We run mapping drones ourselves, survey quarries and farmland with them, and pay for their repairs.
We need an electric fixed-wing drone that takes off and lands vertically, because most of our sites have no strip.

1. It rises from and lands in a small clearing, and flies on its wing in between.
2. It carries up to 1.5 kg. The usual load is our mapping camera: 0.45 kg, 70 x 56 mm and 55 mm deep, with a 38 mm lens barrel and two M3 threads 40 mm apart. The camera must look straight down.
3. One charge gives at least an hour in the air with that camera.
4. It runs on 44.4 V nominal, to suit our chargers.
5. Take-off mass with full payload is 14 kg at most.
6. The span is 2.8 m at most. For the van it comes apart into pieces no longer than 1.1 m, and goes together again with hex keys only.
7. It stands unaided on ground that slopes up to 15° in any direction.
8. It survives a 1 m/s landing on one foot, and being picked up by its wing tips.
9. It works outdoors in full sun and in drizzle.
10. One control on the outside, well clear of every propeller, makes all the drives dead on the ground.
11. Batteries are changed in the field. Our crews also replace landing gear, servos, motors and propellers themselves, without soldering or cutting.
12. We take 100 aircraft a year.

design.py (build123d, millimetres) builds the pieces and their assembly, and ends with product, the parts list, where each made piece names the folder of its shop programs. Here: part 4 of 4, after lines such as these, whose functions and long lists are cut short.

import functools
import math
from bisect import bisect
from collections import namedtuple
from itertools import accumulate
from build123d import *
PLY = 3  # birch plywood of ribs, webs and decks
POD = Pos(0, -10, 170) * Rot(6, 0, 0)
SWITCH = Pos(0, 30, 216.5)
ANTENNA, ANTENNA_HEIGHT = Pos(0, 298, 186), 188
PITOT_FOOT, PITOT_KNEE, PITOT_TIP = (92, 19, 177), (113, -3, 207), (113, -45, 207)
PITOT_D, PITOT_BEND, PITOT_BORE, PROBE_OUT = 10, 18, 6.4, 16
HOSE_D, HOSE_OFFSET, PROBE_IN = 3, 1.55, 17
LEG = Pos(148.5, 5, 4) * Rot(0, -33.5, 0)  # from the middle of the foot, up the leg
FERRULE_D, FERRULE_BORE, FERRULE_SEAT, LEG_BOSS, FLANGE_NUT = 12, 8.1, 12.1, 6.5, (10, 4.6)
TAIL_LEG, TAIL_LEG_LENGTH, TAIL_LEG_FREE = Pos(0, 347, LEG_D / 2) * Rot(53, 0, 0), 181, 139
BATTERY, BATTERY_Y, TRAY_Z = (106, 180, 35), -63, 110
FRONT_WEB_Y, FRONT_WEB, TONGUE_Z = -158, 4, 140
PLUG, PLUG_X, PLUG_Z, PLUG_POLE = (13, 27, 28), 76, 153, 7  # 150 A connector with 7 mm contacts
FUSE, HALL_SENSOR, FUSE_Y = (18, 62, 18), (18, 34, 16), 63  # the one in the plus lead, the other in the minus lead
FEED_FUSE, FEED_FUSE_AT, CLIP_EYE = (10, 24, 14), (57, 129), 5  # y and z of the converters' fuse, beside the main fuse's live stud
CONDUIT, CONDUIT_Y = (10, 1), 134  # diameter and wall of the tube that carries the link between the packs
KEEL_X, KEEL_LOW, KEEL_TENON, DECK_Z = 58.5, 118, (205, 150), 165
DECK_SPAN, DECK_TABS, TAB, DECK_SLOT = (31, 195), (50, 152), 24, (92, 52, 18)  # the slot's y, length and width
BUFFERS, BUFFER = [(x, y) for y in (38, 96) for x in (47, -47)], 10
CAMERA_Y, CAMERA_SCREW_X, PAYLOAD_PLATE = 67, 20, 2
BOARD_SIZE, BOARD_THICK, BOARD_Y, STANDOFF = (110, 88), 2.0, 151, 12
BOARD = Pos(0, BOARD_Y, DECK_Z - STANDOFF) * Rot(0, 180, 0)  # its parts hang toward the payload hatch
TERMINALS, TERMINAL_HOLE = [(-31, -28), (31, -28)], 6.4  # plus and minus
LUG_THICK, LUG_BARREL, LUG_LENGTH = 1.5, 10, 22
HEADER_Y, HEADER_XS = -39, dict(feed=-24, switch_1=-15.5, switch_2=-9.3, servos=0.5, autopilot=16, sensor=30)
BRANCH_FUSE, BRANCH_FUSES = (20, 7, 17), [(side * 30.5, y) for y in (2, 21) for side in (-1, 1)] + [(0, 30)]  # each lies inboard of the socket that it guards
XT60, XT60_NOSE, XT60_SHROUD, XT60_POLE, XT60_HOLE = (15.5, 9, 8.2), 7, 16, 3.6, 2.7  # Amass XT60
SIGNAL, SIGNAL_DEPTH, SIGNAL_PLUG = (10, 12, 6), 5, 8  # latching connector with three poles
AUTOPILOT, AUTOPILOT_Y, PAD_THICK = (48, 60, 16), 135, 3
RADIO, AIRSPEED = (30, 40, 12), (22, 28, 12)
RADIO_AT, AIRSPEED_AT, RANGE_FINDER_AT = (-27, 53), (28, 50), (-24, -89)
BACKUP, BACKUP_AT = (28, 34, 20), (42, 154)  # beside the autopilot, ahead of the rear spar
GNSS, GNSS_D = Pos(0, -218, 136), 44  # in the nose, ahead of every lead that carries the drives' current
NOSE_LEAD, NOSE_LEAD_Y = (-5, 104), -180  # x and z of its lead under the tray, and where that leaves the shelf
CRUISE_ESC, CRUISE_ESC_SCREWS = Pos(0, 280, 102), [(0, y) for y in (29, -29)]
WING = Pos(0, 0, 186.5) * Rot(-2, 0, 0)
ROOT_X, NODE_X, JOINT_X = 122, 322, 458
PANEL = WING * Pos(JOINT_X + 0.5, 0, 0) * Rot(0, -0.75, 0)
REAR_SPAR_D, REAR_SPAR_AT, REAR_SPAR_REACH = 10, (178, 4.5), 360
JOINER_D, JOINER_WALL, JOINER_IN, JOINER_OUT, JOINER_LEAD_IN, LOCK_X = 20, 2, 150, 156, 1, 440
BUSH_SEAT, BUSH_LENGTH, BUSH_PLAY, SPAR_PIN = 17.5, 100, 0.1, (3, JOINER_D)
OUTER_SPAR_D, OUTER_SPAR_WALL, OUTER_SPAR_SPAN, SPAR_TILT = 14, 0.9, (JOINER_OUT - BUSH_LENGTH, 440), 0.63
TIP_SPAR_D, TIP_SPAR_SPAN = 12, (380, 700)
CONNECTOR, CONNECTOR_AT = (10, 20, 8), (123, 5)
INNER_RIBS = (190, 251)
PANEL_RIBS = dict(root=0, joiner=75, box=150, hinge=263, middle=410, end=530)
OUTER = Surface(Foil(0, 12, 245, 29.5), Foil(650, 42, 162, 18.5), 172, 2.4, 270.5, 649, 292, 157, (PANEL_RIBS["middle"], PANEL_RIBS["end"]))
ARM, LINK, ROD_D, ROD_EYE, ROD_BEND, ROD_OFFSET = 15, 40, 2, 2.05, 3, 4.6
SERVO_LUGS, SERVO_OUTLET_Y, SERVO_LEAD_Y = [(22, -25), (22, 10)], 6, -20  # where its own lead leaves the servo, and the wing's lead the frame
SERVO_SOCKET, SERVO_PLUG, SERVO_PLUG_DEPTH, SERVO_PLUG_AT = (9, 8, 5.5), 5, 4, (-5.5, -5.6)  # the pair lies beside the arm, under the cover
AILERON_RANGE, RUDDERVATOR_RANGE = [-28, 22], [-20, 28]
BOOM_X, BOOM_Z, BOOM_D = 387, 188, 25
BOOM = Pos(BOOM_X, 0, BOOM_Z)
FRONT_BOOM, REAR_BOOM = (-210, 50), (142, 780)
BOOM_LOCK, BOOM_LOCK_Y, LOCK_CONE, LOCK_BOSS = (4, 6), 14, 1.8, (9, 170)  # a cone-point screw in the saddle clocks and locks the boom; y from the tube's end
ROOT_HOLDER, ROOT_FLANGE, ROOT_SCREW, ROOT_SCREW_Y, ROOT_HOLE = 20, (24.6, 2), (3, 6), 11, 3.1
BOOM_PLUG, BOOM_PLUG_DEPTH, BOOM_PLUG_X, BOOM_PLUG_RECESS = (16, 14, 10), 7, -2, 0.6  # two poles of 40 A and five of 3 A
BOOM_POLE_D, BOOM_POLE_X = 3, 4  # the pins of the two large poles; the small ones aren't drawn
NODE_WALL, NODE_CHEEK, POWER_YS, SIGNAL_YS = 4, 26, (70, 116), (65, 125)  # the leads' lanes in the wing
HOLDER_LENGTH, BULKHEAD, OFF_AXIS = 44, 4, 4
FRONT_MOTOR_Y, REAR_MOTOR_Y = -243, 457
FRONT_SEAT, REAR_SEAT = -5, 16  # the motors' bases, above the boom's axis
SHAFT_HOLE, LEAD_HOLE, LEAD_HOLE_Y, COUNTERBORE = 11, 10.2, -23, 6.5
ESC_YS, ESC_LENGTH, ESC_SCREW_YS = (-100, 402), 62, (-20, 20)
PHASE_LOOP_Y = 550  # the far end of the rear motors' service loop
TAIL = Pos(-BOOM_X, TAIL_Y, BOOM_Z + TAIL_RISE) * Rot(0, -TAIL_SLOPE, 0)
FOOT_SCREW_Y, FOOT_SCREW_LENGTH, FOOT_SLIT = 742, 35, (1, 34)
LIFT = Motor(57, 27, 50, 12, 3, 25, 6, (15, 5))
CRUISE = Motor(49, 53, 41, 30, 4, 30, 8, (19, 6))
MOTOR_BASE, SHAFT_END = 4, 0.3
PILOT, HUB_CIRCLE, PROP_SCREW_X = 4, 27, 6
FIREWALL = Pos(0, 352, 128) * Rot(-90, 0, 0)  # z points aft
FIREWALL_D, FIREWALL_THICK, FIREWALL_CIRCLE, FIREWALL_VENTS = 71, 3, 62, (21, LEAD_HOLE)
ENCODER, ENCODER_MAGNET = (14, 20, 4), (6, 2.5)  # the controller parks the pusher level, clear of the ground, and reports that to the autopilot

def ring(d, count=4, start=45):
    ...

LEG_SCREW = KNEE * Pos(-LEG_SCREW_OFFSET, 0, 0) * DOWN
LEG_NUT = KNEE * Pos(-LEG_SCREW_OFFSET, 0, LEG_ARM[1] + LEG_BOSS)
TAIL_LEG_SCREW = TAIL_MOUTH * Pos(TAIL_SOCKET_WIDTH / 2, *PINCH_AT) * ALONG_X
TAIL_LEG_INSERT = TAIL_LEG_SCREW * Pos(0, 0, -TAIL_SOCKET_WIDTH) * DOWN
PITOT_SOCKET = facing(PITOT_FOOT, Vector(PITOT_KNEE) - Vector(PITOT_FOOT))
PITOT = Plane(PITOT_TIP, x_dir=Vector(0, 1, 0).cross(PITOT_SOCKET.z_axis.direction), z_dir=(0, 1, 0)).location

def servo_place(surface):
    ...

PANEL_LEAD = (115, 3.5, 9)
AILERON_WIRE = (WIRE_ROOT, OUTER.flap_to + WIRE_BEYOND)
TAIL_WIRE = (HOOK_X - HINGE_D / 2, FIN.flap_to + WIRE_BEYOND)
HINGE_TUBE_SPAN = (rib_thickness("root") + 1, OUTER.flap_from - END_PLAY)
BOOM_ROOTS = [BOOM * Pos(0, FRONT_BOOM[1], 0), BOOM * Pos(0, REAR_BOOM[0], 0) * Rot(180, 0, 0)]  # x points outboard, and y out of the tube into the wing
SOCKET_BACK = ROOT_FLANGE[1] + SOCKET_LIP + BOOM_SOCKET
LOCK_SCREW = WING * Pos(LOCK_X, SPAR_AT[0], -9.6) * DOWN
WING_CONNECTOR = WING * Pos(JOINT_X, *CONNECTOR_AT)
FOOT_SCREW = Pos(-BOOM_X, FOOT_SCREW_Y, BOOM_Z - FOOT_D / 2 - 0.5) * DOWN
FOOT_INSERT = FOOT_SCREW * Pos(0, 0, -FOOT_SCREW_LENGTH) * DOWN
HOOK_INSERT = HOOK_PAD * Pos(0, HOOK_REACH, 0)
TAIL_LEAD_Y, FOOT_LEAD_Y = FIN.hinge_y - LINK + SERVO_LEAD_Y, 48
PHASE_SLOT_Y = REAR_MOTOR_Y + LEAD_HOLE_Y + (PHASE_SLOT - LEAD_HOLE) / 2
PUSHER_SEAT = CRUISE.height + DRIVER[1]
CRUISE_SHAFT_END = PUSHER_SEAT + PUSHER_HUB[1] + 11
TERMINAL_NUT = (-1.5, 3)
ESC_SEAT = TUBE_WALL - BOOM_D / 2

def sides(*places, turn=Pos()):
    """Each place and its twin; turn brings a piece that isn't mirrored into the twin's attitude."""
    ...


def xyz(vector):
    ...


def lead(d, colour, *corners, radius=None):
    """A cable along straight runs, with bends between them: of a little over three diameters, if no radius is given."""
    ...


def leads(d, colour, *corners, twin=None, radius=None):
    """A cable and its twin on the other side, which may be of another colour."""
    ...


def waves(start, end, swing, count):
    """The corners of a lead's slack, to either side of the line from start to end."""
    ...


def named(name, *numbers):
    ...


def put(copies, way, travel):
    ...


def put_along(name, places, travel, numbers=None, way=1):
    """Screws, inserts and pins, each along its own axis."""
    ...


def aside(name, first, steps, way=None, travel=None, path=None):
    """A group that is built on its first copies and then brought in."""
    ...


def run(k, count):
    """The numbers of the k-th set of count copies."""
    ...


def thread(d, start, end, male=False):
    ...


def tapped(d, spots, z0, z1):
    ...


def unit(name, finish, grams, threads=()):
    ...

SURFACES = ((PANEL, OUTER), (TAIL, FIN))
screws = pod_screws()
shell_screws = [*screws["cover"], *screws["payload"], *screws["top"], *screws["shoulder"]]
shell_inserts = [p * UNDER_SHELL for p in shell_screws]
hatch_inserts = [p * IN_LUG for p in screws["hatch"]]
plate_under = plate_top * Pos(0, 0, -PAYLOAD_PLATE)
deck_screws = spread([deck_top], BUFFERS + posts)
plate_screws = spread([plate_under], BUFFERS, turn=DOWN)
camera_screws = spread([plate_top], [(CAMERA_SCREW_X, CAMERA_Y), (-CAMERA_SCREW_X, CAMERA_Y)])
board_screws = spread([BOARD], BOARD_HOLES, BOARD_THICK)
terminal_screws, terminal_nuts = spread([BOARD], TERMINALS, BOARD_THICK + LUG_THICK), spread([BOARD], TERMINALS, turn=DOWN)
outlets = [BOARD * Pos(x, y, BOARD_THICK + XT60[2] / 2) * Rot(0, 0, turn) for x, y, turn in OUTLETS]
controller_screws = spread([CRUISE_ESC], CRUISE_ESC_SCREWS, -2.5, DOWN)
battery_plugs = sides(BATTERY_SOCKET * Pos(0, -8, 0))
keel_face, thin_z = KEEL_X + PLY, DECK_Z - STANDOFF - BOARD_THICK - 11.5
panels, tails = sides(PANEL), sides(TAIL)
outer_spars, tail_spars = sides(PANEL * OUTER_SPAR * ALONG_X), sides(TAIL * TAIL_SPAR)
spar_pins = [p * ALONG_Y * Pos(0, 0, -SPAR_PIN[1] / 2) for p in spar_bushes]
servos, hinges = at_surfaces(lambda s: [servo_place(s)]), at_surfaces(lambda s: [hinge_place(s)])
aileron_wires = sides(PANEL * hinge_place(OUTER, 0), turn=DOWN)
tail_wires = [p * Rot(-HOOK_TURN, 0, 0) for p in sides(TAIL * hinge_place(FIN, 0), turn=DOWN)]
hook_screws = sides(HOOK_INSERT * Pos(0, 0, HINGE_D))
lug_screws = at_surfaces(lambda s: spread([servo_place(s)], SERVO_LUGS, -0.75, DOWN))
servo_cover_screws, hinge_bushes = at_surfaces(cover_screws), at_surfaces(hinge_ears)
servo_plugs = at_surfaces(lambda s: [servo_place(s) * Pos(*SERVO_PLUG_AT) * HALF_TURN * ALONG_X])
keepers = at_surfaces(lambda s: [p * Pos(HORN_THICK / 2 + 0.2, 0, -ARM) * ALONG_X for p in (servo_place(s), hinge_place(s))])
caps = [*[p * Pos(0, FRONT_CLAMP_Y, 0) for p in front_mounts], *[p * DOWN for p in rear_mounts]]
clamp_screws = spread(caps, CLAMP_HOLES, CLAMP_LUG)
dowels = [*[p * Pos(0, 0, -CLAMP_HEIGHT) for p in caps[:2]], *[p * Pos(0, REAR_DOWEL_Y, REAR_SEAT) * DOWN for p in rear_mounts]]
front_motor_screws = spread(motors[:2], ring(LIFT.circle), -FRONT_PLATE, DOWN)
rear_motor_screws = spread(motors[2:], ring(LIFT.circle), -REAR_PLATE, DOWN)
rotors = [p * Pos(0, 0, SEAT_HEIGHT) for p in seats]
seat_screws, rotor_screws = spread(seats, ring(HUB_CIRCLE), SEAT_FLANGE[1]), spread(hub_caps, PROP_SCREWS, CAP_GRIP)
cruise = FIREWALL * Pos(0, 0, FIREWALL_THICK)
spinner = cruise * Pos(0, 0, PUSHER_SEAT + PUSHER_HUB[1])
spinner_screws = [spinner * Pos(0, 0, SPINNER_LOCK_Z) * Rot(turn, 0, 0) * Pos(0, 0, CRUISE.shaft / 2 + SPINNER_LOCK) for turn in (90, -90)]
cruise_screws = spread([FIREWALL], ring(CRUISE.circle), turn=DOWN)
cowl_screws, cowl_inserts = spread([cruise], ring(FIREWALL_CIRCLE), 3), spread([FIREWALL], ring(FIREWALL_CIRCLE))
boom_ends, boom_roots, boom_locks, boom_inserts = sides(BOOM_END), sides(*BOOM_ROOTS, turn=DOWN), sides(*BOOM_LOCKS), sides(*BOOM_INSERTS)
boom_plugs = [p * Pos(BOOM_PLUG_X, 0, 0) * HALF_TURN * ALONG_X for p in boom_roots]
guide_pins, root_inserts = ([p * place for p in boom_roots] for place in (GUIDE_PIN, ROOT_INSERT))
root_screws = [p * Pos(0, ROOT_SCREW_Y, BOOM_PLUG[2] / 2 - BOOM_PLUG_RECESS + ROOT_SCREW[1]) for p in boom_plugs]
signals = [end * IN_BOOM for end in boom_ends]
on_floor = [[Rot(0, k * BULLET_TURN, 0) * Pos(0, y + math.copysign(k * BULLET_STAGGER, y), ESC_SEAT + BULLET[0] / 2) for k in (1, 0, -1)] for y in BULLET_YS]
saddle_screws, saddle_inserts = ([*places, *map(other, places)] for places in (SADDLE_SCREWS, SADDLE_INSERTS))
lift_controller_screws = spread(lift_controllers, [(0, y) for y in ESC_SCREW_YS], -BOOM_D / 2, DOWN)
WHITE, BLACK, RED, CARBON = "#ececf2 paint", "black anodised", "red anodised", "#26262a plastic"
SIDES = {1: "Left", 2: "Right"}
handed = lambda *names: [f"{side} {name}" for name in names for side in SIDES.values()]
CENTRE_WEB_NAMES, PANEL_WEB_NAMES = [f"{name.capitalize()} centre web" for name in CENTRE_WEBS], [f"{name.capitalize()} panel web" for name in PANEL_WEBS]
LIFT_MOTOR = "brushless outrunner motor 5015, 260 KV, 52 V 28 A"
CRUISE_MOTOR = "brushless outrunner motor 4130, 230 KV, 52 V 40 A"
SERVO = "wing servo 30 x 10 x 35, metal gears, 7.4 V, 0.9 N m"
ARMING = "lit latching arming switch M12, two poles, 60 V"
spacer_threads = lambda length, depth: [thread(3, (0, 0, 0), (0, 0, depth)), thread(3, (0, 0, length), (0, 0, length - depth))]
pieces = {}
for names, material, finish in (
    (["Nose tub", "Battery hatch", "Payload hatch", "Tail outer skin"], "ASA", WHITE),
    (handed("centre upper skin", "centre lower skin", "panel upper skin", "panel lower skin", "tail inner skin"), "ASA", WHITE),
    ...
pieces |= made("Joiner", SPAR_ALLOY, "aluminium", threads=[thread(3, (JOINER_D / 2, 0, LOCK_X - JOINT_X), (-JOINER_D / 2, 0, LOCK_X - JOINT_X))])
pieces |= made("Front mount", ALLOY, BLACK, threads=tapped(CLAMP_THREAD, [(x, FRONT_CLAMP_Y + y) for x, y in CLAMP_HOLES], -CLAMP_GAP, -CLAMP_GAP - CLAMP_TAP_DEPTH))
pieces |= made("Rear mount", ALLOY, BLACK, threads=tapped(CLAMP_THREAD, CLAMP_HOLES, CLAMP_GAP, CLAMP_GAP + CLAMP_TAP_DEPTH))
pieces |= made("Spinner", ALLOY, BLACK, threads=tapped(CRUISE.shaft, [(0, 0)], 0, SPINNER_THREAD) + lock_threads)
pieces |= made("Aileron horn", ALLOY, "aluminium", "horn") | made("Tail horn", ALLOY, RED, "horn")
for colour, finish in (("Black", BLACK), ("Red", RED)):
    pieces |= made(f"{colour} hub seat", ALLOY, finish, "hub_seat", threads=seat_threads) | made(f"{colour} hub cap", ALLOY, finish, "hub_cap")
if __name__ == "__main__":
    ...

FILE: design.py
    for size, finish, names in (
        ("ISO7380 M3x6", "blackened steel", ["Deck", "Plate", "Camera", "Board", "Controller", "Lift controller", "Rear motor", "Seat"]),
        ("ISO7380 M3x6", "stainless steel", ["Shell", "Hook"]),
        ("ISO7380 M3x8", "blackened steel", ["Front motor"]),
        ("ISO7380 M3x10", "blackened steel", ["Hatch", "Cowl"]),
        ("ISO7380 M3x10", "stainless steel", ["Saddle"]),
        ("ISO7380 M3x16", "stainless steel", ["Tail leg"]),
        ("ISO7380 M5x6", "stainless steel", ["Terminal"]),
        ("ISO4026 M3x8", "brass", ["Spinner"]),
        ("ISO4026 M3x6", "stainless steel", ["Root"]),
        ("ISO7380 M4x20", "yellow zinc steel", ["Leg"]),
        ("ISO7380 M3x35", "stainless steel", ["Foot"]),
        ("ISO4762 M2.5x12", "blackened steel", ["Clamp"]),
        ("ISO4762 M3x20", "blackened steel", ["Rotor"]),
        ("ISO4762 M4x8", "blackened steel", ["Cruise motor"]),
        ("ISO10642 M3x25", "stainless steel", ["Lock"]),
        ("TAPPING 2.2x6.5", "stainless steel", ["Servo", "Servo cover"]),
    ):
        pieces |= {f"{name} screw": {"bought": size, "finish": finish} for name in names}
    pieces |= {f"{name} insert": {"bought": "INSERT M3x4"} for name in ("Shell", "Hatch", "Root", "Cowl", "Foot", "Hook", "Tail leg")}
    pieces |= {f"{name} pin": {"bought": "ISO2338 4x20"} for name in ("Alignment", "Guide")}
    pieces |= {
        "Saddle insert": {"bought": "INSERT M3x6"},
        "Boom insert": {"bought": "INSERT M4x4"},
        "Spar pin": {"bought": "ISO2338 3x20"},
        "Mount dowel": {"bought": "ISO2338 3x6"},
        "Boom screw": unit("cone-point set screw M4 x 6, ISO 4027, with a locking patch", "blackened steel", 0.4, [thread(BOOM_LOCK[0], (0, 0, 0), (0, 0, LOCK_CONE - BOOM_LOCK[1]), True)]),
        "Leg nut": unit("serrated flange nut M4, class 8, zinc plated", "zinc steel", 1.5, tapped(4, [(0, 0)], 0, FLANGE_NUT[1])),
        "Leg": unit("pultruded glass-fibre rod 8 x 159, one end rounded", CARBON, 16),
        "Tail leg": unit("pultruded glass-fibre rod 8 x 185, one end rounded", CARBON, 19),
        "Hatch gasket": {"bought": "closed-cell foam tape 3 x 1.5, self-adhesive", "finish": "black foam", "material": "foam"},
        "Terminal nut": unit("solder-in nut M5 for circuit boards, tinned brass", "tin", 1.3, [thread(5, *[(0, 0, z) for z in TERMINAL_NUT])]),
        "Cable lug": unit("copper cable lug M5 for 10 mm2, crimped and sleeved", "tin", 4),
        "Antenna nut": {"bought": "ISO4035 M8"},
        "Switch nut": {"bought": "ISO4035 M12x1"},
        "Rod keeper": {"bought": "push-on retaining clip for 2 mm wire", "finish": "blackened steel", "material": "spring steel", "flexible": True},
        "Standoff": unit("hexagon standoff M3 x 12, female-female, aluminium", "aluminium", 1, spacer_threads(STANDOFF, 5.4)),
        "Rubber buffer": unit("vibration mount 10 x 10, two tapped holes M3", "black rubber", 2, spacer_threads(BUFFER, 4.5)),
        "Lift motor base": unit(LIFT_MOTOR, BLACK, 22, tapped(LIFT.bolt, ring(LIFT.circle), 0, MOTOR_BASE)),
        "Lift motor stator": unit(LIFT_MOTOR, "copper", 90),
        "Lift motor bearing": unit(LIFT_MOTOR, "steel", 4),
        "Lift motor bell": unit(LIFT_MOTOR, BLACK, 75, tapped(3, ring(HUB_CIRCLE), LIFT.height, LIFT.height - 3)),
        "Cruise motor base": unit(CRUISE_MOTOR, BLACK, 36, tapped(CRUISE.bolt, ring(CRUISE.circle), 0, MOTOR_BASE)),
        "Cruise motor stator": unit(CRUISE_MOTOR, "copper", 190),
        "Cruise motor bearing": unit(CRUISE_MOTOR, "steel", 7),
        "Cruise motor bell": unit(CRUISE_MOTOR, BLACK, 150, [thread(CRUISE.shaft, (0, 0, CRUISE_SHAFT_END), (0, 0, PUSHER_SEAT + 8), True)]),
        "Clockwise rotor": unit("carbon propeller 16 x 5.4 in, clockwise", CARBON, 28),
        "Anticlockwise rotor": unit("carbon propeller 16 x 5.4 in, anticlockwise", CARBON, 28),
        "Pusher": unit("pusher propeller 15 x 10 in", "#48484e plastic", 42),
        "Lift controller": unit("brushless motor controller for 25 mm tube, isolated input, 52 V 40 A", "black plastic", 28, tapped(3, [(0, y) for y in ESC_SCREW_YS], ESC_SEAT, ESC_SEAT + 6)),
        "Cruise controller": unit("brushless motor controller with heat sink, isolated CAN port and propeller parking, 52 V 60 A", "aluminium", 75, tapped(3, CRUISE_ESC_SCREWS, 0, 5)),
        "Servo": unit(SERVO, "black plastic", 26),
        "Servo arm": unit(SERVO, "white plastic", 2),
        "Battery": unit("semi-solid lithium polymer battery 22.2 V 15 Ah, with protection and thermistor", "#2a3550 plastic", 1480),
        "Battery strap": {**unit("hook and loop strap 20 x 400", "black fabric", 8), "material": "fabric", "flexible": True},
        "Battery socket": unit("anti-spark battery connector, two poles of 150 A, socket", "black plastic", 18),
        "Battery plug": unit("anti-spark battery connector, two poles of 150 A, plug", "black plastic", 16),
        "Wing socket": unit("keyed wing connector, six poles, socket", "green plastic", 2),
        "Wing plug": unit("keyed wing connector, six poles, plug", "green plastic", 2),
        "Board socket": unit("XT60PW-F socket for circuit boards, 60 A peak", "yellow plastic", 4),
        "Board plug": unit("XT60 plug, 60 A peak", "yellow plastic", 3.5),
        "Boom connector socket": unit("keyed blind-mate connector, two poles of 40 A and five of 3 A, socket", "yellow plastic", 4),
        "Boom connector plug": unit("keyed blind-mate connector, two poles of 40 A and five of 3 A, plug", "yellow plastic", 4),
        "Phase plug": unit("pair of 3.5 mm gold bullet plugs, 50 A, sleeved", "black plastic", 1.5),
        "Servo socket": unit("keyed servo connector, three poles of 3 A, socket", "white plastic", 0.4),
        "Servo plug": unit("keyed servo connector, three poles of 3 A, plug", "white plastic", 0.3),
        "Signal socket": unit("latching connector, three poles of 3 A, socket", "black plastic", 0.6),
        "Signal plug": unit("latching connector, three poles of 3 A, plug", "black plastic", 0.4),
        "Main fuse": unit("MIDI fuse 58 V 125 A in its covered holder", "black plastic", 35),
        "Feed fuse": unit("mini blade fuse 58 V 3 A in its covered in-line holder", "black plastic", 6),
        "Branch fuse": unit("blade fuse 58 V 40 A in clips for circuit boards", "#e08a30 plastic", 4),
        "Backup supply": unit("backup supply, 7.4 V 0.8 Ah lithium cells with charger and changeover, outputs of 7.4 V for two servo rails and 5 V", "black plastic", 45),
        "Link conduit": {"bought": "nylon tube 10 x 8, cut to 123", "finish": "black plastic", "material": "PA6"},
        "Lead clip": {"bought": "self-adhesive nylon cable clip for 2 mm", "finish": "white plastic", "material": "PA6"},
        "Current sensor": unit("Hall current sensor 200 A for a battery lead, 5 V", "black plastic", 16),
        "Lead sleeve": {"bought": "nylon sleeve 10 x 8 x 6", "finish": "black plastic", "material": "PA6"},
        "Pusher encoder": unit("magnetic angle encoder, 5 V", "black plastic", 2),
        "Encoder magnet": unit("neodymium magnet 6 x 2.5, magnetised across", "nickel", 0.5),
        "Autopilot": unit("autopilot with gyros and barometer, 5 V 3 W", "dark grey plastic", 70),
        "Radio": unit("telemetry and control radio, 5 V 2 W", "aluminium", 25),
        "Airspeed sensor": unit("airspeed sensor, 5 V", "black plastic", 8),
        "Satellite receiver": unit("satellite receiver with compass, 5 V 1 W", "black plastic", 30),
        "Range finder": unit("laser range finder, 5 V", "black plastic", 8),
        "Camera": unit("mapping camera, 5 V 4 W", "black plastic", 450, tapped(3, [(CAMERA_SCREW_X, 0), (-CAMERA_SCREW_X, 0)], 0, -6)),
        "Antenna": unit("whip antenna 900 MHz, M8 stud", "#3c3c48 plastic", 24, [thread(8, (0, 0, 0), (0, 0, -14), True)]),
        "Arming switch": unit(ARMING, "dark grey plastic", 9, [thread(12, (0, 0, 0), (0, 0, -14), True)]),
        "Arming button": unit(ARMING, "#70d880 plastic", 1),
        "Pitot probe": unit("pitot-static tube 4 mm", "blackened steel", 3),
    }

    # ------------------------------------------------------------ bodies, joints and drives
    ROTORS = {1: "front left rotor", 2: "front right rotor", 3: "rear left rotor", 4: "rear right rotor"}
    FLAPS = {1: "left aileron", 2: "right aileron", 3: "left ruddervator", 4: "right ruddervator"}
    SPIN = {1: -1, 2: 1, 3: 1, 4: -1}
    hub = lambda k, part: named(f"{'Red' if SPIN[k] > 0 else 'Black'} hub {part}", (k + 1) // 2)
    blades = lambda k: named("Anticlockwise rotor" if SPIN[k] > 0 else "Clockwise rotor", (k + 1) // 2)
    flap_of = lambda k: named(FLAPS[k].capitalize())
    horn = lambda k: named("Aileron horn" if k < 3 else "Tail horn", 2 - k % 2)
    servo_part = lambda k, part: named(f"{SIDES[2 - k % 2]} {'aileron' if k < 3 else 'tail'} servo {part}")
    hinge = lambda name, on, place, axis, **more: {"name": name, "type": "hinge", "on": on, "moves": name, "at": xyz(place.position), "axis": xyz(axis), **more}

    # The arming button's stroke is no joint, and the motors' bearings stand still as a whole
    bodies = {"frame": ["Centre body-1"], "pusher": ["Cruise motor bell-1", "Encoder magnet-1", "Pusher-1", "Spinner-1", *named("Spinner screw", 1, 2)]}
    joints, loops, drives = [], [], []
    for k, name in ROTORS.items():
        bodies[name] = [*named("Lift motor bell", k), *hub(k, "seat"), *blades(k), *hub(k, "cap"), *named("Seat screw", *run(k, 4)), *named("Rotor screw", *run(k, 2))]
        joints.append(hinge(name, "frame", rotors[k - 1], (0, 0, 1)))
        drives.append({"joint": name, "by": [f"Lift motor stator-{k}", f"Lift motor bell-{k}"], "rated": 0.6, "peak": 1.1, "speed": 48000})
    joints.append(hinge("pusher", "frame", spinner, (0, 1, 0)))
    drives.append({"joint": "pusher", "by": ["Cruise motor stator-1", "Cruise motor bell-1"], "rated": 1.0, "peak": 1.6, "speed": 48000})
    for k, name in FLAPS.items():  # arm and horn form a parallelogram; a positive angle lifts the trailing edge
        axis, travel = hinges[k - 1].x_axis.direction, AILERON_RANGE if k < 3 else RUDDERVATOR_RANGE
        bodies[name] = [*flap_of(k), *horn(k)]
        bodies[f"{name} servo"] = named("Servo arm", k)
        bodies[f"{name} rod"] = [*named("Pushrod", k), *named("Rod keeper", *run(k, 2))]
        joints.append(hinge(f"{name} servo", "frame", servos[k - 1], axis, range=travel))
        joints.append(hinge(f"{name} rod", f"{name} servo", servos[k - 1] * Pos(0, 0, -ARM), axis))
        joints.append(hinge(name, "frame", hinges[k - 1], axis, range=travel))
        loops.append({"between": [f"{name} rod", name], "at": xyz((hinges[k - 1] * Pos(0, 0, -ARM)).position), "axis": xyz(axis)})
        drives.append({"joint": f"{name} servo", "by": [f"Servo-{k}", f"Servo arm-{k}"], "rated": 0.3, "peak": 0.9, "speed": 500})

    # ------------------------------------------------------------ joins
    joins = []

    def join(how, copy, *others):
        joins.extend([copy if "-" in copy else f"{copy}-1", name if "-" in name else f"{name}-1", how] for name in others)

    # Screws that go into metal are set with threadlocker; the lift controllers lie on heat paste
    # The inserts are knurled, and melted into their holes
    # The modules on deck, tray and keel and the servos' sockets stick on foam tape, and peel off
    # The plugs hold by their sprung contacts, and the straps by hook and loop
    join("glue", "Centre body", "Centre spar", "Rear spar", "Ring frame", "Tail cone", "Pitot mast", "Hatch gasket")
    join("glue", "Nose tub", "Ring frame", "Front frame")
    join("glue", "Battery hatch", "Hatch tongue", *handed("hatch lug"))
    join("glue", "Battery tray", "Front frame", "Ring frame", "Range finder")
    join("glue", "Avionics deck", "Damping pad", "Radio", "Airspeed sensor", "Backup supply")
    join("glue", "Satellite receiver", "Front frame")
    join("glue", "Autopilot", "Damping pad")
    join("glue", "Pitot probe", "Pitot mast")
    join("glue", "Keel plate-1", "Main fuse", "Feed fuse")
    join("glue", "Current sensor", "Keel plate-2")
    join("glue", "Firewall", "Pusher encoder", "Lead sleeve-3")
    join("glue", "Encoder magnet", "Cruise motor bell")
    join("press", "Front frame", *named("Shell insert", 1, 2))
    join("press", "Ring frame", *named("Shell insert", 3, 4, 7, 8, 13, 14))
    join("press", "Tail cone", *named("Shell insert", 5, 6), *named("Cowl insert", *run(1, 4)), "Tail leg insert")
    join("clamp", "Tail leg", "Tail cone")
    join("press", "Centre body", *named("Shell insert", *run(3, 4)))
    join("solder", "Power board", *named("Terminal nut", 1, 2), *named("Board socket", *run(1, len(outlets))), *named("Branch fuse", *run(1, len(BRANCH_FUSES))))
    for name, places in (("Board", outlets), ("Boom connector", boom_plugs), ("Signal", signals), ("Servo", servo_plugs)):
        for k in run(1, len(places)):
            join("press", f"{name} plug-{k}", f"{name} socket-{k}")
    for strap in named("Battery strap", 1, 2):
        join("tie", strap, "Battery tray", *named("Battery", 1, 2))
    PANEL_RIB_NAMES = [f"{name.capitalize()} rib" for name in PANEL_RIBS]
    for k, side in SIDES.items():
        socket, foot = f"{side} boom socket", f"{side} tail foot"
        centre_ribs, panel_ribs, tail_ribs = [f"Inner centre rib-{k}", f"Outer centre rib-{k}"], [f"{name}-{k}" for name in PANEL_RIB_NAMES], named("Tail rib", k, k + 2)
        centre_webs, panel_webs = [f"{name}-{k}" for name in CENTRE_WEB_NAMES], [f"{name}-{k}" for name in (*PANEL_WEB_NAMES, "Aileron web")]
        panel_strips = [f"{side} {part} nose strip" for part in ("inner", "outer")]
        join("glue", f"Keel plate-{k}", "Avionics deck", "Centre spar", "Rear spar", "Ring frame", "Tail cone", "Link conduit", f"Lead clip-{k}")
        join("glue", "Ring frame", f"Battery socket-{k}", f"Leg nut-{k}")
        join("press", f"Battery plug-{k}", f"Battery socket-{k}")
        join("press", f"Hatch insert-{k}", f"{side} hatch lug")
        join("glue", f"Leg-{k}", f"Leg ferrule-{k}")
        for spar in ("Centre spar", "Rear spar"):
            join("glue", spar, socket, *centre_ribs)
        join("glue", socket, f"Wing socket-{k}", *named("Guide pin", k, k + 2))
        join("press", socket, *named("Saddle insert", *run(k, 8)))
        for end, n in (("front", k), ("rear", k + 2)):
            join("press", f"{side} {end} saddle", f"Boom insert-{n}")
            join("press", f"Root holder-{n}", f"Root insert-{n}")
        join("glue", f"Joiner-{k}", f"Spar bush-{k}", *panel_ribs[:3])
        join("glue", f"Spar bush-{k}", f"Outer spar-{k}", f"Spar pin-{k}")
        join("glue", f"Outer spar-{k}", f"Tip spar-{k}", *panel_ribs[3:5])
        join("glue", f"Tip spar-{k}", panel_ribs[5], f"{side} wing tip")
        join("glue", f"Hinge tube-{k}", *panel_ribs[1:4])
        for name, n in zip([*panel_ribs[4:], *tail_ribs], [*run(k, 2), *run(k + 2, 2)]):
            join("glue", name, f"Hinge bush-{n}")
        for names, ribs in ((centre_webs, centre_ribs), (panel_webs[:2], panel_ribs[1:]), (panel_webs[2:4], panel_ribs[1:3]), (panel_webs[4:], panel_ribs[4:]), ([f"Tail web-{k}"], tail_ribs)):
            for name in names:
                join("glue", name, *ribs)
        join("glue", f"Root rib-{k}", f"Wing plug-{k}", *named("Alignment pin", k, k + 2))
        join("glue", f"Tail spar-{k}", "Tail apex", foot, *tail_ribs)
        join("press", foot, f"Foot insert-{k}", f"Hook insert-{k}")
        for face in ("upper", "lower"):
            join("glue", f"{side} centre {face} skin", "Centre body", "Tail cone", socket, f"{side} centre nose strip", *centre_ribs, *centre_webs)
            join("glue", f"{side} panel {face} skin", f"{side} wing tip", *panel_strips, *panel_webs, *panel_ribs)
        for name in (f"Tail outer skin-{k}", f"{side} tail inner skin"):
            join("glue", name, "Tail apex", foot, f"Tail nose strip-{k}", f"Tail web-{k}", *tail_ribs)
        join("glue", f"{side} centre lower skin", f"{side} centre upper skin")
        join("glue", f"{side} panel lower skin", f"{side} panel upper skin", *servo_part(k, "frame"))
        join("glue", f"{side} tail inner skin", f"Tail outer skin-{k}", *servo_part(k + 2, "frame"))
        join("glue", f"Rear boom-{k}", f"Boom collar-{k}", f"Plug holder-{k}")
        join("glue", f"Plug holder-{k}", f"Signal socket-{k}")
        join("glue", f"Rear mount-{k}", f"Lead sleeve-{k}")
        join("press", f"Front mount-{k}", f"Mount dowel-{k}")
        join("press", f"Rear mount-{k}", f"Mount dowel-{k + 2}")
        join("clamp", f"Front boom-{k}", f"Front mount-{k}", f"Clamp cap-{k}", socket, f"{side} front saddle")
        join("clamp", f"Rear boom-{k}", f"Rear mount-{k}", f"Clamp cap-{k + 2}", socket, f"{side} rear saddle", foot)
    for k in FLAPS:
        join("glue", *flap_of(k), *horn(k))
        join("glue", *servo_part(k, "frame"), f"Servo socket-{k}")
        join("clamp", f"Pushrod-{k}", *named("Rod keeper", *run(k, 2)))

    # ------------------------------------------------------------ order of assembly
    # The leads have no steps, simplified: those of wing and tail are laid, with their sockets on, before the skins close.
    # A servo is plugged outside its bay, on the slack of the wing's lead, and the pair is tucked in after it.
    # A front motor is plugged to its controller outside the tube, and the controller goes in ahead of it.
    # A rear controller goes in from the root until its end shows in the slot; its phases are plugged above the slot, and the loop is pushed aft.
    UP, BELOW, AHEAD, BEHIND = Vector(0, 0, 1), Vector(0, 0, -1), Vector(0, -1, 0), Vector(0, 1, 0)
    pod_up, pod_ahead, wing_up = POD.z_axis.direction, -POD.y_axis.direction, WING.z_axis.direction
    outboard = lambda k: Vector(3 - 2 * k, 0, 0)
    motor_of = lambda kind, k: [f"{kind} motor {part}-{k}" for part in ("base", "stator", "bell")] + named(f"{kind} motor bearing", *run(k, 2))
    into_nose = lambda lift: [xyz(move) for move in (UP * lift, AHEAD * 54, UP * 120)]

    def flap_steps(k):
        """The flap comes in from behind, and the wire is pushed through it from the root."""
        frame, name, wires, (start, end) = hinges[k - 1], *(("Aileron", aileron_wires, AILERON_WIRE) if k < 3 else ("Tail", tail_wires, TAIL_WIRE))
        steps = aside(FLAPS[k], flap_of(k), [put(horn(k), -frame.z_axis.direction, 25)], frame.y_axis.direction, 60)
        steps = [*put_along("Hinge bush", hinge_bushes, 8, run(k, 2)), *steps]
        return [*steps, put(named(f"{name} hinge wire", 2 - k % 2), -wires[1 - k % 2].x_axis.direction, end - start + 20)]

    def servo_steps(k):
        under, outward = -servos[k - 1].z_axis.direction, keepers[2 * k - 1].z_axis.direction
        return [
            put([f"Servo-{k}", f"Servo arm-{k}"], under, 40),
            *put_along("Servo screw", lug_screws, 25, run(k, 2)),
            *aside(f"{FLAPS[k]} plug", named("Servo socket", k), [put(named("Servo plug", k), -servo_plugs[k - 1].y_axis.direction, 8)], under, 25),
            put(servo_part(k, "cover"), under, 25),
            *put_along("Servo cover screw", servo_cover_screws, 15, run(k, 4)),
            put(named("Pushrod", k), -outward, 8),
            put(named("Rod keeper", *run(k, 2)), outward, 8),
        ]

    def lower_skin_steps(k, name, up):
        return aside(name.lower(), named(name), [put(servo_part(k, "frame"), up, 30)], -up, 50)

    def panel_steps(k):
        side, up, along, out = SIDES[k], panels[k - 1].z_axis.direction, outer_spars[k - 1].z_axis.direction, outboard(k)
        outward, ahead = panels[k - 1].x_axis.direction * (3 - 2 * k), -panels[k - 1].y_axis.direction
        threaded = lambda name, way, end: put(named(f"{name.capitalize()} rib", k), way, end + 10 - PANEL_RIBS[name])
        steps = [threaded(name, out, JOINER_OUT) for name in ("root", "joiner", "box")]
        steps += [put([f"Wing plug-{k}", *named("Alignment pin", k, k + 2)], -out, 20), put(named("Spar bush", k), out, BUSH_LENGTH + 10)]
        steps += [put(named("Outer spar", k), along, BUSH_LENGTH + 10), *put_along("Spar pin", spar_pins, 25, [k])]
        steps += [threaded("hinge", along, OUTER_SPAR_SPAN[1]), put(named("Hinge tube", k), outward, HINGE_TUBE_SPAN[1]), threaded("middle", along, OUTER_SPAR_SPAN[1])]
        steps += [put(named("Tip spar", k), along, 70), threaded("end", along, TIP_SPAR_SPAN[1])]
        steps += [put([f"{name}-{k}" for name in (*PANEL_WEB_NAMES, "Aileron web")], up, 35), *[put(named(f"{side} {part} nose strip"), ahead, 20) for part in ("inner", "outer")]]
        steps += [*lower_skin_steps(k, f"{side} panel lower skin", up), put([f"{side} panel upper skin-1"], up, 50), put([f"{side} wing tip-1"], along, 70)]
        return aside(f"{side.lower()} panel", named("Joiner", k), [*steps, *flap_steps(k), *servo_steps(k)], out, JOINER_IN + 20)

    def tail_steps(k):
        side, out, down = SIDES[k], tails[k - 1].z_axis.direction, -tail_spars[k - 1].z_axis.direction
        steps = [put(named("Tail rib", k + 2), -down, 140), put(named("Tail rib", k), down, 160), put(named("Tail web", k), out, 30), put(named("Tail nose strip", k), AHEAD, 20)]
        steps += [*lower_skin_steps(k + 2, f"{side} tail inner skin", out), put(named("Tail outer skin", k), out, 30)]
        fittings = [*put_along("Foot insert", sides(FOOT_INSERT), 10, [k]), *put_along("Hook insert", sides(HOOK_INSERT), 10, [k])]
        foot = aside(f"{side.lower()} foot", [f"{side} tail foot-1"], fittings, down, 40)
        panel = aside(f"{side.lower()} tail panel", named("Tail spar", k), steps, down, 40)
        return [*panel, *foot, *flap_steps(k + 2), *put_along("Hook screw", hook_screws, 15, [k]), *servo_steps(k + 2)]

    def boom_steps(k):
        """One of the four booms with its controller and motor: it is pushed home in its saddle, and locked."""
        end, n, way = ("Front", k, AHEAD) if k < 3 else ("Rear", k - 2, BEHIND)
        cap_side, motor_screws = caps[k - 1].z_axis.direction, front_motor_screws if k < 3 else rear_motor_screws
        steps = [put(named("Boom collar", n), AHEAD, 230)] if k > 2 else []
        steps += [{"put": named("Lift controller", k), "path": [xyz(UP), xyz(AHEAD * (160 if k < 3 else 310))]}, *put_along("Lift controller screw", lift_controller_screws, 15, run(k, 2))]
        for number, place in zip(run(k, 3), on_floor[k > 2]):
            x, y, z = place.position
            way_out = [AHEAD * 80] if k < 3 else [Vector(-x, 0, 4 - z), AHEAD * (y - PHASE_SLOT_Y), UP * 20]
            steps += [{"put": named("Phase plug", number), "path": [xyz(move) for move in way_out]}]
        steps += aside(f"{ROTORS[k]} plug", named("Root holder", k), [*put_along("Root insert", root_inserts, 10, [k]), put(named("Boom connector plug", k), way, ROOT_HOLDER + 5)], -way, ROOT_HOLDER + 5)
        steps += put_along("Root screw", root_screws, 10, [k])
        motor = put_along("Mount dowel", dowels, 10, [k], -1)
        if k > 2:
            steps += aside(f"tail socket {n}", named("Plug holder", n), [put(named("Signal socket", n), BEHIND, 20)], BEHIND, HOLDER_LENGTH + 10)
            steps += [put(named("Signal plug", n), BEHIND, 10)]
            motor += [put(named("Lead sleeve", n), UP, 15)]
        motor += [put(motor_of("Lift", k), UP, 30), *put_along(f"{end} motor screw", motor_screws, 25, run(n, 4))]
        steps += aside(f"{ROTORS[k]} motor", named(f"{end} mount", n), motor, -cap_side, 70)
        steps += [put(named("Clamp cap", k), cap_side, 30), *put_along("Clamp screw", clamp_screws, 25, run(k, 4))]
        return [
            put(named("Boom connector socket", k), BELOW, 30),
            *aside(f"{ROTORS[k]} saddle", named(f"{SIDES[n]} {end.lower()} saddle"), put_along("Boom insert", boom_inserts, 15, [k]), BELOW, 25),
            *put_along("Saddle screw", saddle_screws, 20, run(2 * n - (k < 3), 4)),
            *aside(f"{ROTORS[k]} boom", named(f"{end} boom", n), steps, way, 70 if k < 3 else 180),
            *put_along("Boom screw", boom_locks, 10, [k]),
        ]

    def centre_wing_steps(k):
        side, way = SIDES[k], outboard(k)
        fittings = [*put_along("Guide pin", guide_pins, 170, (k, k + 2), -1), *put_along("Saddle insert", saddle_inserts, 25, run(k, 8)), put(named("Wing socket", k), way, 20)]
        steps = [put(named(f"{name} centre rib", k), way, JOINT_X + 10 - x) for name, x in zip(("Inner", "Outer"), INNER_RIBS)]
        steps += [put([f"{name}-{k}" for name in CENTRE_WEB_NAMES], wing_up, 40), put(named(f"{side} centre nose strip"), -WING.y_axis.direction, 20)]
        steps += aside(f"{side.lower()} socket", [f"{side} boom socket-1"], fittings, way, JOINT_X - NODE_X + 20)
        return [*steps, put([f"{side} centre lower skin-1"], -wing_up, 50), put([f"{side} centre upper skin-1"], wing_up, 50)]

    def leg_steps(k):
        up = sides(LEG)[k - 1].z_axis.direction
        return aside(f"leg {k}", named("Leg", k), [put(named("Leg ferrule", k), up, 55)], -up, 40)

    def rotor_steps(k):
        steps = [put(hub(k, "seat"), UP, 40), *put_along("Seat screw", seat_screws, 30, run(k, 4)), put(blades(k), UP, 30), put(hub(k, "cap"), UP, 20)]
        return [*steps, *put_along("Rotor screw", rotor_screws, 25, run(k, 2))]

    chassis = [
        *[put(named("Keel plate", k), outboard(k), 15) for k in SIDES],
        put(["Link conduit-1"], outboard(1), 2 * keel_face + 10),
        put(["Main fuse-1", "Feed fuse-1", "Lead clip-1"], outboard(1), 15),
        put(["Current sensor-1", "Lead clip-2"], outboard(2), 15),
        put(named("Rubber buffer", *run(1, 4)) + named("Standoff", *run(1, 4)), BELOW, 60),
        *put_along("Deck screw", deck_screws, 15),
        *aside("payload", ["Payload plate-1"], [put(["Camera-1"], BELOW, 20), *put_along("Camera screw", camera_screws, 15)], BELOW, 60),
        *put_along("Plate screw", plate_screws, 45),
        put(["Damping pad-1", "Radio-1", "Airspeed sensor-1", "Backup supply-1"], UP, 45),
        put(["Autopilot-1"], UP, 45),
    ]
    board_fittings = [put(named("Terminal nut", 1, 2), UP, 10), put(named("Board socket", *run(1, len(outlets))) + named("Branch fuse", *run(1, len(BRANCH_FUSES))), BELOW, 20)]
    power_steps = [  # all from the open belly
        *aside("board", ["Power board-1"], board_fittings, path=[BELOW * 25, AHEAD * 8, BELOW * 65]),
        *put_along("Board screw", board_screws, 15),
        put(named("Cable lug", 1, 2), BELOW, 80),
        *put_along("Terminal screw", terminal_screws, 15),
        *[{"put": named("Board plug", k), "path": [xyz(p.y_axis.direction * 12), xyz(BELOW * 80)]} for k, p in enumerate(outlets[:4], 1)],
        {"put": ["Board plug-5"], "path": [xyz(move) for move in (BEHIND * 9, BELOW * 21, AHEAD * 40, BELOW * 64)]},
    ]
    ring_fittings = [*put_along("Shell insert", shell_inserts, 10, (3, 4, 7, 8, 13, 14)), *put_along("Leg nut", sides(LEG_NUT), 20), put(named("Battery socket", 1, 2), BEHIND, 35)]
    cone_fittings = [
        *put_along("Shell insert", shell_inserts, 10, (5, 6)),
        *put_along("Cowl insert", cowl_inserts, 10),
        *put_along("Tail leg insert", [TAIL_LEG_INSERT], 10),
        {"put": ["Cruise controller-1"], "path": [xyz(UP * 25), xyz(AHEAD * 140)]},
        *put_along("Controller screw", controller_screws, 15),
        put(["Antenna-1"], UP, 25),
        {"put": ["Antenna nut-1"], "path": [xyz(BELOW * 25), xyz(AHEAD * 130)]},
    ]
    cruise_fittings = [
        put(["Lead sleeve-3"], AHEAD, 15),
        put(motor_of("Cruise", 1), BEHIND, 20),
        *put_along("Cruise motor screw", cruise_screws, 15),
        put(["Encoder magnet-1"], AHEAD, 15),
        put(["Pusher encoder-1"], AHEAD, 15),
    ]
    hatch_fittings = [put(["Hatch tongue-1"], -pod_up, 60), *[step for k in SIDES for step in aside(f"lug {k}", [f"{SIDES[k]} hatch lug-1"], put_along("Hatch insert", hatch_inserts, 10, [k]), -pod_up, 30)]]

    order = [
        {"put": ["Centre body-1"]},
        *put_along("Shell insert", shell_inserts, 15, run(3, 4)),
        put(["Hatch gasket-1"], UP, 20),
        put(["Arming switch-1", "Arming button-1"], UP, 30),
        put(["Switch nut-1"], BELOW, 80),
        put(["Pitot mast-1"], PITOT_SOCKET.z_axis.direction, 40),
        put(["Pitot probe-1"], AHEAD, 25),
        *aside("chassis", ["Avionics deck-1"], chassis, BELOW, 90),
        put(["Centre spar-1"], outboard(1), JOINT_X + 140),
        put(["Rear spar-1"], outboard(1), REAR_SPAR_REACH + 140),
        *aside("ring", ["Ring frame-1"], ring_fittings, pod_ahead, 45),
        *aside("cone", ["Tail cone-1"], cone_fittings, BEHIND, 80),
        *aside("cruise drive", ["Firewall-1"], cruise_fittings, BEHIND, 20),
        put(["Cowl-1"], BEHIND, 95),
        *put_along("Cowl screw", cowl_screws, 70),
        *[step for k in SIDES for step in centre_wing_steps(k)],
        *aside("nose", ["Nose tub-1"], aside("front frame", ["Front frame-1"], put_along("Shell insert", shell_inserts, 10, (1, 2)), pod_up, 70), pod_ahead, 50),
        put(["Satellite receiver-1"], UP, 60),
        {"put": ["Battery tray-1"], "path": into_nose(48)},
        put(["Range finder-1"], BELOW, 40),
        put(["Belly cover-1"], -pod_up, 40),
        *[step for k in SIDES for step in leg_steps(k)],
        *put_along("Leg screw", sides(LEG_SCREW), 25),
        *put_along("Tail leg", [TAIL_LEG], 50, way=-1),
        *put_along("Tail leg screw", [TAIL_LEG_SCREW], 20),
        *power_steps,
        put(["Payload hatch-1"], -pod_up, 70),
        put(["Avionics hatch-1"], UP, 30),
        *put_along("Shell screw", shell_screws, 15),
        *[step for k in ROTORS for step in boom_steps(k)],
        *aside("tail", ["Tail apex-1"], [step for k in SIDES for step in tail_steps(k)], BEHIND, 70),
        *put_along("Foot screw", sides(FOOT_SCREW), 40),
        *[step for k in SIDES for step in panel_steps(k)],
        *put_along("Lock screw", sides(LOCK_SCREW), 15),
        {"put": ["Battery-1"], "path": into_nose(48)},
        {"put": ["Battery-2"], "path": into_nose(48 - BATTERY[2])},
        {"put": named("Battery strap", 1, 2), "in_place": "tied"},
        {"put": named("Battery plug", 1, 2), "path": [xyz(AHEAD * 24), xyz(UP * 80)]},
        *aside("battery hatch", ["Battery hatch-1"], hatch_fittings, path=[AHEAD * 6, pod_up * 70]),
        *put_along("Hatch screw", screws["hatch"], 15),
        put(["Pusher-1"], BEHIND, 35),
        put(["Spinner-1"], BEHIND, 20),
        *put_along("Spinner screw", spinner_screws, 15),
        *[step for k in ROTORS for step in rotor_steps(k)],
    ]

    # ------------------------------------------------------------ cables
    board_z, low_z, side_x, esc_z = BOARD.position.Z - BOARD_THICK, DECK_Z + 9, AUTOPILOT[0] / 2, BOOM_Z - 5
    pilot_front, pilot_rear, pilot_z = AUTOPILOT_Y - AUTOPILOT[1] / 2, AUTOPILOT_Y + AUTOPILOT[1] / 2, DECK_Z + 18
    front_in, front_out, rear_in, rear_out = (y + way * ESC_LENGTH / 2 for y, way in zip(sorted(ESC_YS * 2), (1, -1, -1, 1)))
    cruise_in, cruise_out, cruise_z = CRUISE_ESC.position.Y - 34, CRUISE_ESC.position.Y + 34, CRUISE_ESC.position.Z
    socket_rear, plug_front = battery_plugs[0].position.Y + PLUG[1], battery_plugs[0].position.Y - PLUG[1]
    placed = lambda frame, point: tuple((frame * Pos(*point)).position)
    _, plug_y, plug_z = WING_CONNECTOR.position
    terminal_y, lug_x = BOARD_Y + TERMINALS[1][1], TERMINALS[1][0] + LUG_LENGTH
    header_y, riser_y, under_headers = BOARD_Y + HEADER_Y, DECK_SLOT[0] + 6.2, board_z - 14
    MAIN, PAIR, PHASE, PULSE, SERVO_LEAD = 6.3, 3.2, 3, 1.6, 2  # 8, 14 and 14 AWG, and leads of two and three cores
    PHASES = ((-1.65, 0.9, "blue"), (0, -2, "yellow"), (1.65, 0.9, "orange"))  # a bundle of three

    # Each pack's leads run aft as a pair. The link between the packs crosses in its conduit just behind the board's terminals, so that no loop is left open
    cables, low, high, thin_x = [], PLUG_Z - PLUG_POLE, PLUG_Z + PLUG_POLE, keel_face + CLIP_EYE
    for side, pack, colour, case in ((1, 0, "red", FUSE), (-1, 1, "black", HALL_SENSOR)):
        x, z = side * PLUG_X, TRAY_Z + PLY + (pack + 0.5) * BATTERY[2]
        for pole, core in ((-1, colour), (1, "black" if side > 0 else "red")):
            start, end = PLUG_Z + pole * PLUG_POLE, z + (PLUG_Z - z) / 2 + pole * MAIN * 0.6
            cables.append(lead(MAIN, core, (x, plug_front, start), (x, plug_front - 25, (start + end) / 2), (side * BATTERY[0] / 2, plug_front - 31, end)))
        cables.append(lead(MAIN, colour, (x, socket_rear, low), (x, FUSE_Y - case[1] / 2, low)))
        cables.append(lead(MAIN, colour, (x, FUSE_Y + case[1] / 2, low), (x, terminal_y, low), (side * lug_x, terminal_y, low)))
    cables.append(lead(MAIN, "black", (PLUG_X, socket_rear, high), (PLUG_X, CONDUIT_Y, high), (-PLUG_X, CONDUIT_Y, high), (-PLUG_X, socket_rear, high), radius=3.1 * MAIN))

    # The converters' feed: the holder's own short tail on the main fuse's live stud, and from there a fused lead. Then the Hall sensor's signal
    to_header = lambda x, name: [(x, header_y - 2, thin_z), (-HEADER_XS[name], header_y - 2, thin_z), (-HEADER_XS[name], header_y, board_z)]
    stud_y, (fuse_y, fuse_z) = FUSE_Y - FUSE[1] / 2 + 5, FEED_FUSE_AT
    cables += [
        lead(2, "red", (thin_x, stud_y, low - FUSE[2] / 2), (thin_x, stud_y, fuse_z), (thin_x, fuse_y - FEED_FUSE[1] / 2, fuse_z)),
        lead(PULSE, "red", (thin_x, fuse_y + FEED_FUSE[1] / 2, fuse_z), (thin_x, 86, fuse_z), (thin_x, 102, thin_z), *to_header(thin_x, "feed")),
        lead(PULSE, "black", (-thin_x, FUSE_Y + HALL_SENSOR[1] / 2, thin_z), *to_header(-thin_x, "sensor")),
    ]

    # To each boom's socket, and on from its plug; the front leads have slack for the plug to be put in its holder
    pole_x, signal_x, pole_z, signal_z = BOOM_X + BOOM_PLUG_X + 1.2, BOOM_X + BOOM_PLUG_X - 2.4, BOOM_POLE_X, 5.5
    socket_ys, plug_ys = ([(root * Pos(0, y, 0)).position.Y for root in BOOM_ROOTS] for y in (SOCKET_BACK, -BOOM_PLUG[1]))
    in_boom = lambda x, z, end: [(x, plug_ys[end], z), *([(x, 22, z), *waves((x, 22, z), (x, -58, z), (4.5, 0, 0), 4)], [(x, 190, z)])[end]]
    for end, (outlet, rise_z, esc_y) in enumerate(((outlets[0], 0, front_in), (outlets[2], 15, rear_in))):
        (start_x, y, z), lane = (outlet * Pos(0, XT60_SHROUD, 0)).position, POWER_YS[end]
        for way, colour, twin, x, esc_x in ((-1, "red", "black", 82.5, 4), (1, "black", "red", 86, 0)):
            pole_y, high = y + way * XT60_POLE, BOOM_Z - way * pole_z
            to_socket = [(x, lane, z + rise_z), (x, lane, high), (pole_x, lane, high), (pole_x, socket_ys[end], high)]
            cables += leads(PAIR, colour, (start_x, pole_y, z), (x, pole_y, z), *to_socket, twin=twin)
            cables += leads(PAIR, colour, *in_boom(pole_x, high, end), (BOOM_X + esc_x, esc_y, esc_z), twin=twin)
    _, y, z = (outlets[4] * Pos(0, XT60_SHROUD, 0)).position
    for x, colour in ((XT60_POLE, "red"), (-XT60_POLE, "black")):
        cables.append(lead(PAIR, colour, (x, y, z), (x, cruise_in + 6, z), (x, cruise_in + 6, cruise_z + 16)))

    (front_y, rear_y), pulse_z, servo_z, wall_x = SIGNAL_YS, BOOM_Z - signal_z, BOOM_Z + signal_z, BOOM_X - 7
    to_socket = lambda z, end: [(signal_x, SIGNAL_YS[end], z), (signal_x, socket_ys[end], z)]
    cables += leads(PULSE, "white", (side_x, 108, low_z), (52, 108, low_z), (52, 75, low_z), (52, front_y, pulse_z), *to_socket(pulse_z, 0))
    cables += leads(PULSE, "white", (side_x, rear_y, pulse_z), *to_socket(pulse_z, 1))
    for end, esc_y in enumerate((front_in, rear_in)):
        cables += leads(PULSE, "white", *in_boom(signal_x, pulse_z, end), (BOOM_X - 6, esc_y, pulse_z))

    # The phases, from the controller through their in-line plugs, which they carry, to the motor. A rear motor's leads turn in a loop, which lets the plugs be drawn out of the slot
    loop = 3.07 * PHASE
    for (x, outward, colour), *plugs in zip(PHASES, *on_floor):
        lane, at_plug = BOOM_X + 2 * x, lambda end, off: placed(BOOM * plugs[end], (0, off, 0))
        z = BOOM_Z + FRONT_SEAT + MOTOR_BASE / 2
        cables += leads(PHASE, colour, (lane, front_out, esc_z - 2.5), at_plug(0, 14), at_plug(0, -14), (lane, -200, z), (lane, FRONT_MOTOR_Y + LIFT.d * 0.35, z))
        y, z = REAR_MOTOR_Y + LEAD_HOLE_Y + outward, BOOM_Z + outward - 0.5
        turn = [(lane, PHASE_LOOP_Y - back, BOOM_Z + way * loop) for back, way in ((16, -1), (0, -1), (0, 1), (30, 1))]
        to_motor = [(lane, 474, z), (BOOM_X + x, y, z), (BOOM_X + x, y, BOOM_Z + REAR_SEAT + MOTOR_BASE)]
        cables += leads(PHASE, colour, (lane, rear_out, esc_z - 2.5), at_plug(1, -14), at_plug(1, 14), *turn, *to_motor, radius=loop)
        z = FIREWALL.position.Z - FIREWALL_VENTS[0] - outward
        cables.append(lead(PAIR, colour, (x, cruise_out, z), (x, cruise.position.Y + MOTOR_BASE, z)))

    # The servos' leads have slack in the wing, in the boom and in the tail's foot, so that each plug can be drawn into the hand
    cables += leads(SERVO_LEAD, "grey", (side_x, plug_y, pilot_z), (36, plug_y, pilot_z), (56, plug_y, plug_z), (JOINT_X - CONNECTOR[0], plug_y, plug_z))
    cables += leads(SERVO_LEAD, "grey", (side_x, rear_y + 8, pilot_z), (36, rear_y + 8, pilot_z), (56, rear_y, servo_z), *to_socket(servo_z, 1))
    slack = [(wall_x, PHASE_LOOP_Y + 6, servo_z), *waves((BOOM_X - 4, PHASE_LOOP_Y + 11, BOOM_Z), (BOOM_X - 4, 715, BOOM_Z), (0, 0, -9), 7), (wall_x, 722, servo_z), (wall_x, FOOT_SCREW_Y + 6, servo_z)]
    cables += leads(SERVO_LEAD, "grey", *in_boom(signal_x, servo_z, 1), (wall_x, 220, servo_z), *slack, (BOOM_X - OFF_AXIS - 1, REAR_BOOM[1] - SIGNAL[1], BOOM_Z + 3))
    (lane, lane_z, _), bay_y = PANEL_LEAD, OUTER.hinge_y - LINK + SERVO_LEAD_Y
    in_wing = [(55, lane, lane_z), (162, lane, lane_z), *waves((173, 126, lane_z), (239, 126, lane_z), (0, 14, 0), 3), (250, bay_y, OUTER.hinge_z)]
    in_foot = [(x, y, 0) for x, y in ((4, FOOT_LEAD_Y), (21, FOOT_LEAD_Y), (21, 76), (35, 76), (35, TAIL_LEAD_Y))]
    from_wing = [(JOINT_X + CONNECTOR[0], plug_y, plug_z), (JOINT_X + 25, plug_y, plug_z), *[placed(PANEL, p) for p in in_wing]]
    from_boom = [(OFF_AXIS - BOOM_X, REAR_BOOM[1] + SIGNAL_PLUG, BOOM_Z), *[placed(TAIL, p) for p in in_foot]]
    for (frame, surface), way in zip(SURFACES, (from_wing, from_boom)):
        in_bay, (x, y) = lambda x, y: placed(frame * servo_place(surface), (x, y, 0)), SERVO_PLUG_AT
        cables += leads(SERVO_LEAD, "grey", *way, in_bay(x, SERVO_LEAD_Y), in_bay(x, y - SERVO_SOCKET[1]), radius=3.2 * SERVO_LEAD)
        cables += leads(SERVO_LEAD, "grey", in_bay(x, y + SERVO_PLUG), in_bay(x, SERVO_OUTLET_Y), in_bay(4, SERVO_OUTLET_Y))

    from_header = lambda x: [(x, header_y, board_z), (x, header_y, under_headers), (x, riser_y, under_headers), (x, riser_y, low_z)]
    from_nose = lambda x: [(x, DECK_SPAN[0] + 4, NOSE_LEAD[1]), (x, DECK_SPAN[0] + 4, low_z), (x, pilot_front, low_z)]
    to_switch = lambda x: [(x, 46, low_z), (x, SWITCH.position.Y + 2, 188), (SWITCH * Pos(x / 3, 0, -18)).position]
    for name in ("autopilot", "servos"):
        cables.append(lead(2, "grey", *from_header(-HEADER_XS[name]), (-HEADER_XS[name], pilot_front, low_z)))
    for offset, y in ((HOSE_OFFSET, 51), (-HOSE_OFFSET, 45)):
        mast = [(PITOT * Pos(0, 0, PROBE_IN)).position, Vector(PITOT_KNEE), (PITOT_SOCKET * Pos(0, 0, -16)).position]
        hose = [point + PITOT.x_axis.direction * offset for point in mast]
        cables.append(lead(HOSE_D, "white", *hose, (66, y, 177), (AIRSPEED_AT[0] + AIRSPEED[0] / 2, y, 177), radius=PITOT_BEND))
    gnss_z, radio_rear, backup_rear = GNSS.position.Z + 7, RADIO_AT[1] + RADIO[1] / 2, BACKUP_AT[1] + BACKUP[1] / 2
    from_shelf = [(GNSS.position.Y + GNSS_D / 2 - 0.6, gnss_z), (NOSE_LEAD_Y, gnss_z), (NOSE_LEAD_Y, NOSE_LEAD[1] + 3), (FRONT_WEB_Y - 4, NOSE_LEAD[1])]
    cables += [
        *[lead(PULSE, "black", *from_header(-HEADER_XS[pole]), *to_switch(-HEADER_XS[pole])) for pole in ("switch_1", "switch_2")],
        lead(3, "red", (44, backup_rear, low_z), (44, backup_rear + 11, low_z), (19, backup_rear + 11, low_z), (19, pilot_rear, low_z)),
        lead(PULSE, "black", (3, pilot_front, low_z), *to_switch(3)),
        lead(PULSE, "white", (13, pilot_rear, low_z), (13, DECK_SPAN[1] + 4, low_z), (13, 215, 150), (13, cruise_in + 6, 150), (13, cruise_in + 6, cruise_z + 16)),
        lead(2, "black", *[(NOSE_LEAD[0], y, z) for y, z in from_shelf], *from_nose(NOSE_LEAD[0])),
        lead(1.6, "black", (-18, RANGE_FINDER_AT[1] + 14, NOSE_LEAD[1]), (-18, -60, NOSE_LEAD[1]), (NOSE_LEAD[0] - 4, -30, NOSE_LEAD[1]), *from_nose(NOSE_LEAD[0] - 4)),
        lead(2, "black", (-20, radio_rear, low_z), (-20, pilot_front, low_z)),
        lead(1.6, "black", (20, AIRSPEED_AT[1] + AIRSPEED[1] / 2, low_z), (20, pilot_front, low_z)),
        lead(1.6, "black", (FIREWALL * Pos(0, 0, -ENCODER[2])).position, (0, cruise_out + 26, FIREWALL.position.Z), (0, cruise_out + 9, cruise_z + 12), (0, cruise_out, cruise_z + 12)),
        lead(2.5, "black", (-34, radio_rear, 170.5), (-34, 200, 170.5), (-34, 256, 156), (0, ANTENNA.position.Y, 156), (ANTENNA * Pos(0, 0, -14)).position),
        lead(1.6, "black", (7, DECK_SLOT[0] - 2, plate_under.position.Z), (7, DECK_SLOT[0] - 2, low_z), (7, pilot_front, low_z)),
    ]

    def flying(turns, pusher_turns, roll, pitch, yaw, seconds):
        """Rotors and pusher in whole turns from the start; the surfaces as shares of their travel."""
        deflect = lambda share, travel: share * travel[1] if share > 0 else -share * travel[0]
        angles = (deflect(roll, AILERON_RANGE), deflect(-roll, AILERON_RANGE), deflect(pitch + yaw, RUDDERVATOR_RANGE), deflect(pitch - yaw, RUDDERVATOR_RANGE))
        move = {ROTORS[k]: 360 * turns * SPIN[k] for k in ROTORS} | {"pusher": 360 * pusher_turns} | {f"{FLAPS[k]} servo": angles[k - 1] for k in FLAPS}
        return {"move": move, "seconds": seconds, "steady": True}

    product = {
        "name": "JH-6A electric VTOL fixed-wing drone",
        "yearly": 100,
        "balances": True,  # it flies; set down, it stands level on its three legs
        "pieces": pieces,
        "bodies": bodies,
        "joins": joins,
        "joints": joints,
        "loops": loops,
        "drives": drives,
        "tools": [{"on": "Payload plate-1", "at": [0, CAMERA_Y, DECK_Z - 40], "payload_kg": 1.5}],
        # Rails
        # 44.4 V, 40 A in hover, 80 A in transition and 130 A for seconds: two packs in series, through the 150 A plugs, 8 AWG leads, the 125 A fuse and a Hall sensor, to the board
        #   The arming switch, on the pod's back and clear of the rotors, works the board's four MOSFETs through two poles; their gates are fed from the board's terminals, not by its converters
        #     once both poles have been open and then close, the board charges the controllers through 17 ohms for 0.2 s, and then the MOSFETs snap on
        #     on the ground, either open pole cuts all five drives after 0.15 s, so that a bounce does nothing
        #     while it is airborne the autopilot bridges one open pole; it can hold the drives on, but never switch them on. When both stay open for 0.15 s, the board cuts the drives whatever the autopilot says
        #     its two leads, 11 mA, end in JST PH plugs, which are alike and may change places; the board's other small plugs are JST XH, each with its own number of poles, so that no two can be swapped
        #   each of the five branches has a 40 A blade fuse on the board
        #   four lift controllers of 40 A, 24 A each at full thrust: 14 AWG pairs from an XT60 at the board to the boom's connector, then three 14 AWG phases with bullet plugs to each motor
        #   the cruise controller of 60 A, 30 A at most: a pair from the board's rear XT60, then three phases through the firewall; it feeds and reads the pusher's encoder
        # 44.4 V, 1.5 A, from the main fuse's live stud, through the 3 A fuse beside it and a surge guard to the board's three converters:
        #   twice 7.4 V, 3 A, to the autopilot's two servo rails: ailerons through the wing plugs, ruddervators through the boom and tail plugs, and a plug in each servo's bay
        #   5 V, 2 A, to the autopilot, with the signals of current, voltage, switch and hold: radio, satellite receiver, airspeed sensor, range finder, camera, the switch's lamp
        #   the backup supply on the deck takes over whichever of these three rails goes dead; the autopilot enables it in flight only, so that it sleeps once the packs are unplugged
        # The autopilot's pulses reach the lift controllers' isolated inputs on 1.6 mm leads. The cruise controller's lead is an isolated CAN pair, on which it reports the pusher's angle:
        #   the autopilot never runs the pusher within 2 m of the ground, and if the blades aren't parked, it warns before it lands. The lift motors have no encoders, and no motor has a brake.
        # The modules' small plugs and the cruise motor's bullet plugs aren't drawn, and a lead of several cores is one cable
        "cables": cables,
        "order": order,
        "show": [flying(2, 0, 0, 0, 0, 1.2), flying(4, 2, 0, 1, 0, 1.2), flying(5, 4, 1, 0, 1, 1.1), flying(5, 6, -1, 0, -1, 1.1), flying(6, 8, 0, -1, 0, 1), flying(8, 9, 0, 0, 0, 1)],
        "spec": {
            "grams": 10815,
            "volts": 44.4,
            "size": [2500, None, None],
            "loads": [  # full thrust, a landing on one leg at 1 m/s, and the aircraft lifted by its tips
                {"on": "Front mount-1", "newtons": 47, "way": xyz(UP)},
                {"on": "Rear mount-1", "newtons": 47, "way": xyz(UP)},
                {"on": "Firewall-1", "newtons": 48, "way": xyz(AHEAD)},
                {"on": "Leg-1", "newtons": 500, "way": xyz(UP), "at": xyz(LEG.position)},
                {"on": "Tail leg-1", "newtons": 250, "way": xyz(UP), "at": xyz(TAIL_LEG.position)},
                {"on": "Left wing tip-1", "newtons": 50, "way": xyz(UP)},
            ],
            "flows": [{"of": "air", "bar": 0.006, "in": xyz((PITOT * Pos(0, 0, 1 - PROBE_OUT)).position), "out": xyz((PITOT * Pos(HOSE_OFFSET, 0, PROBE_IN - 1)).position), "bore": 1.5}],
        },
    }
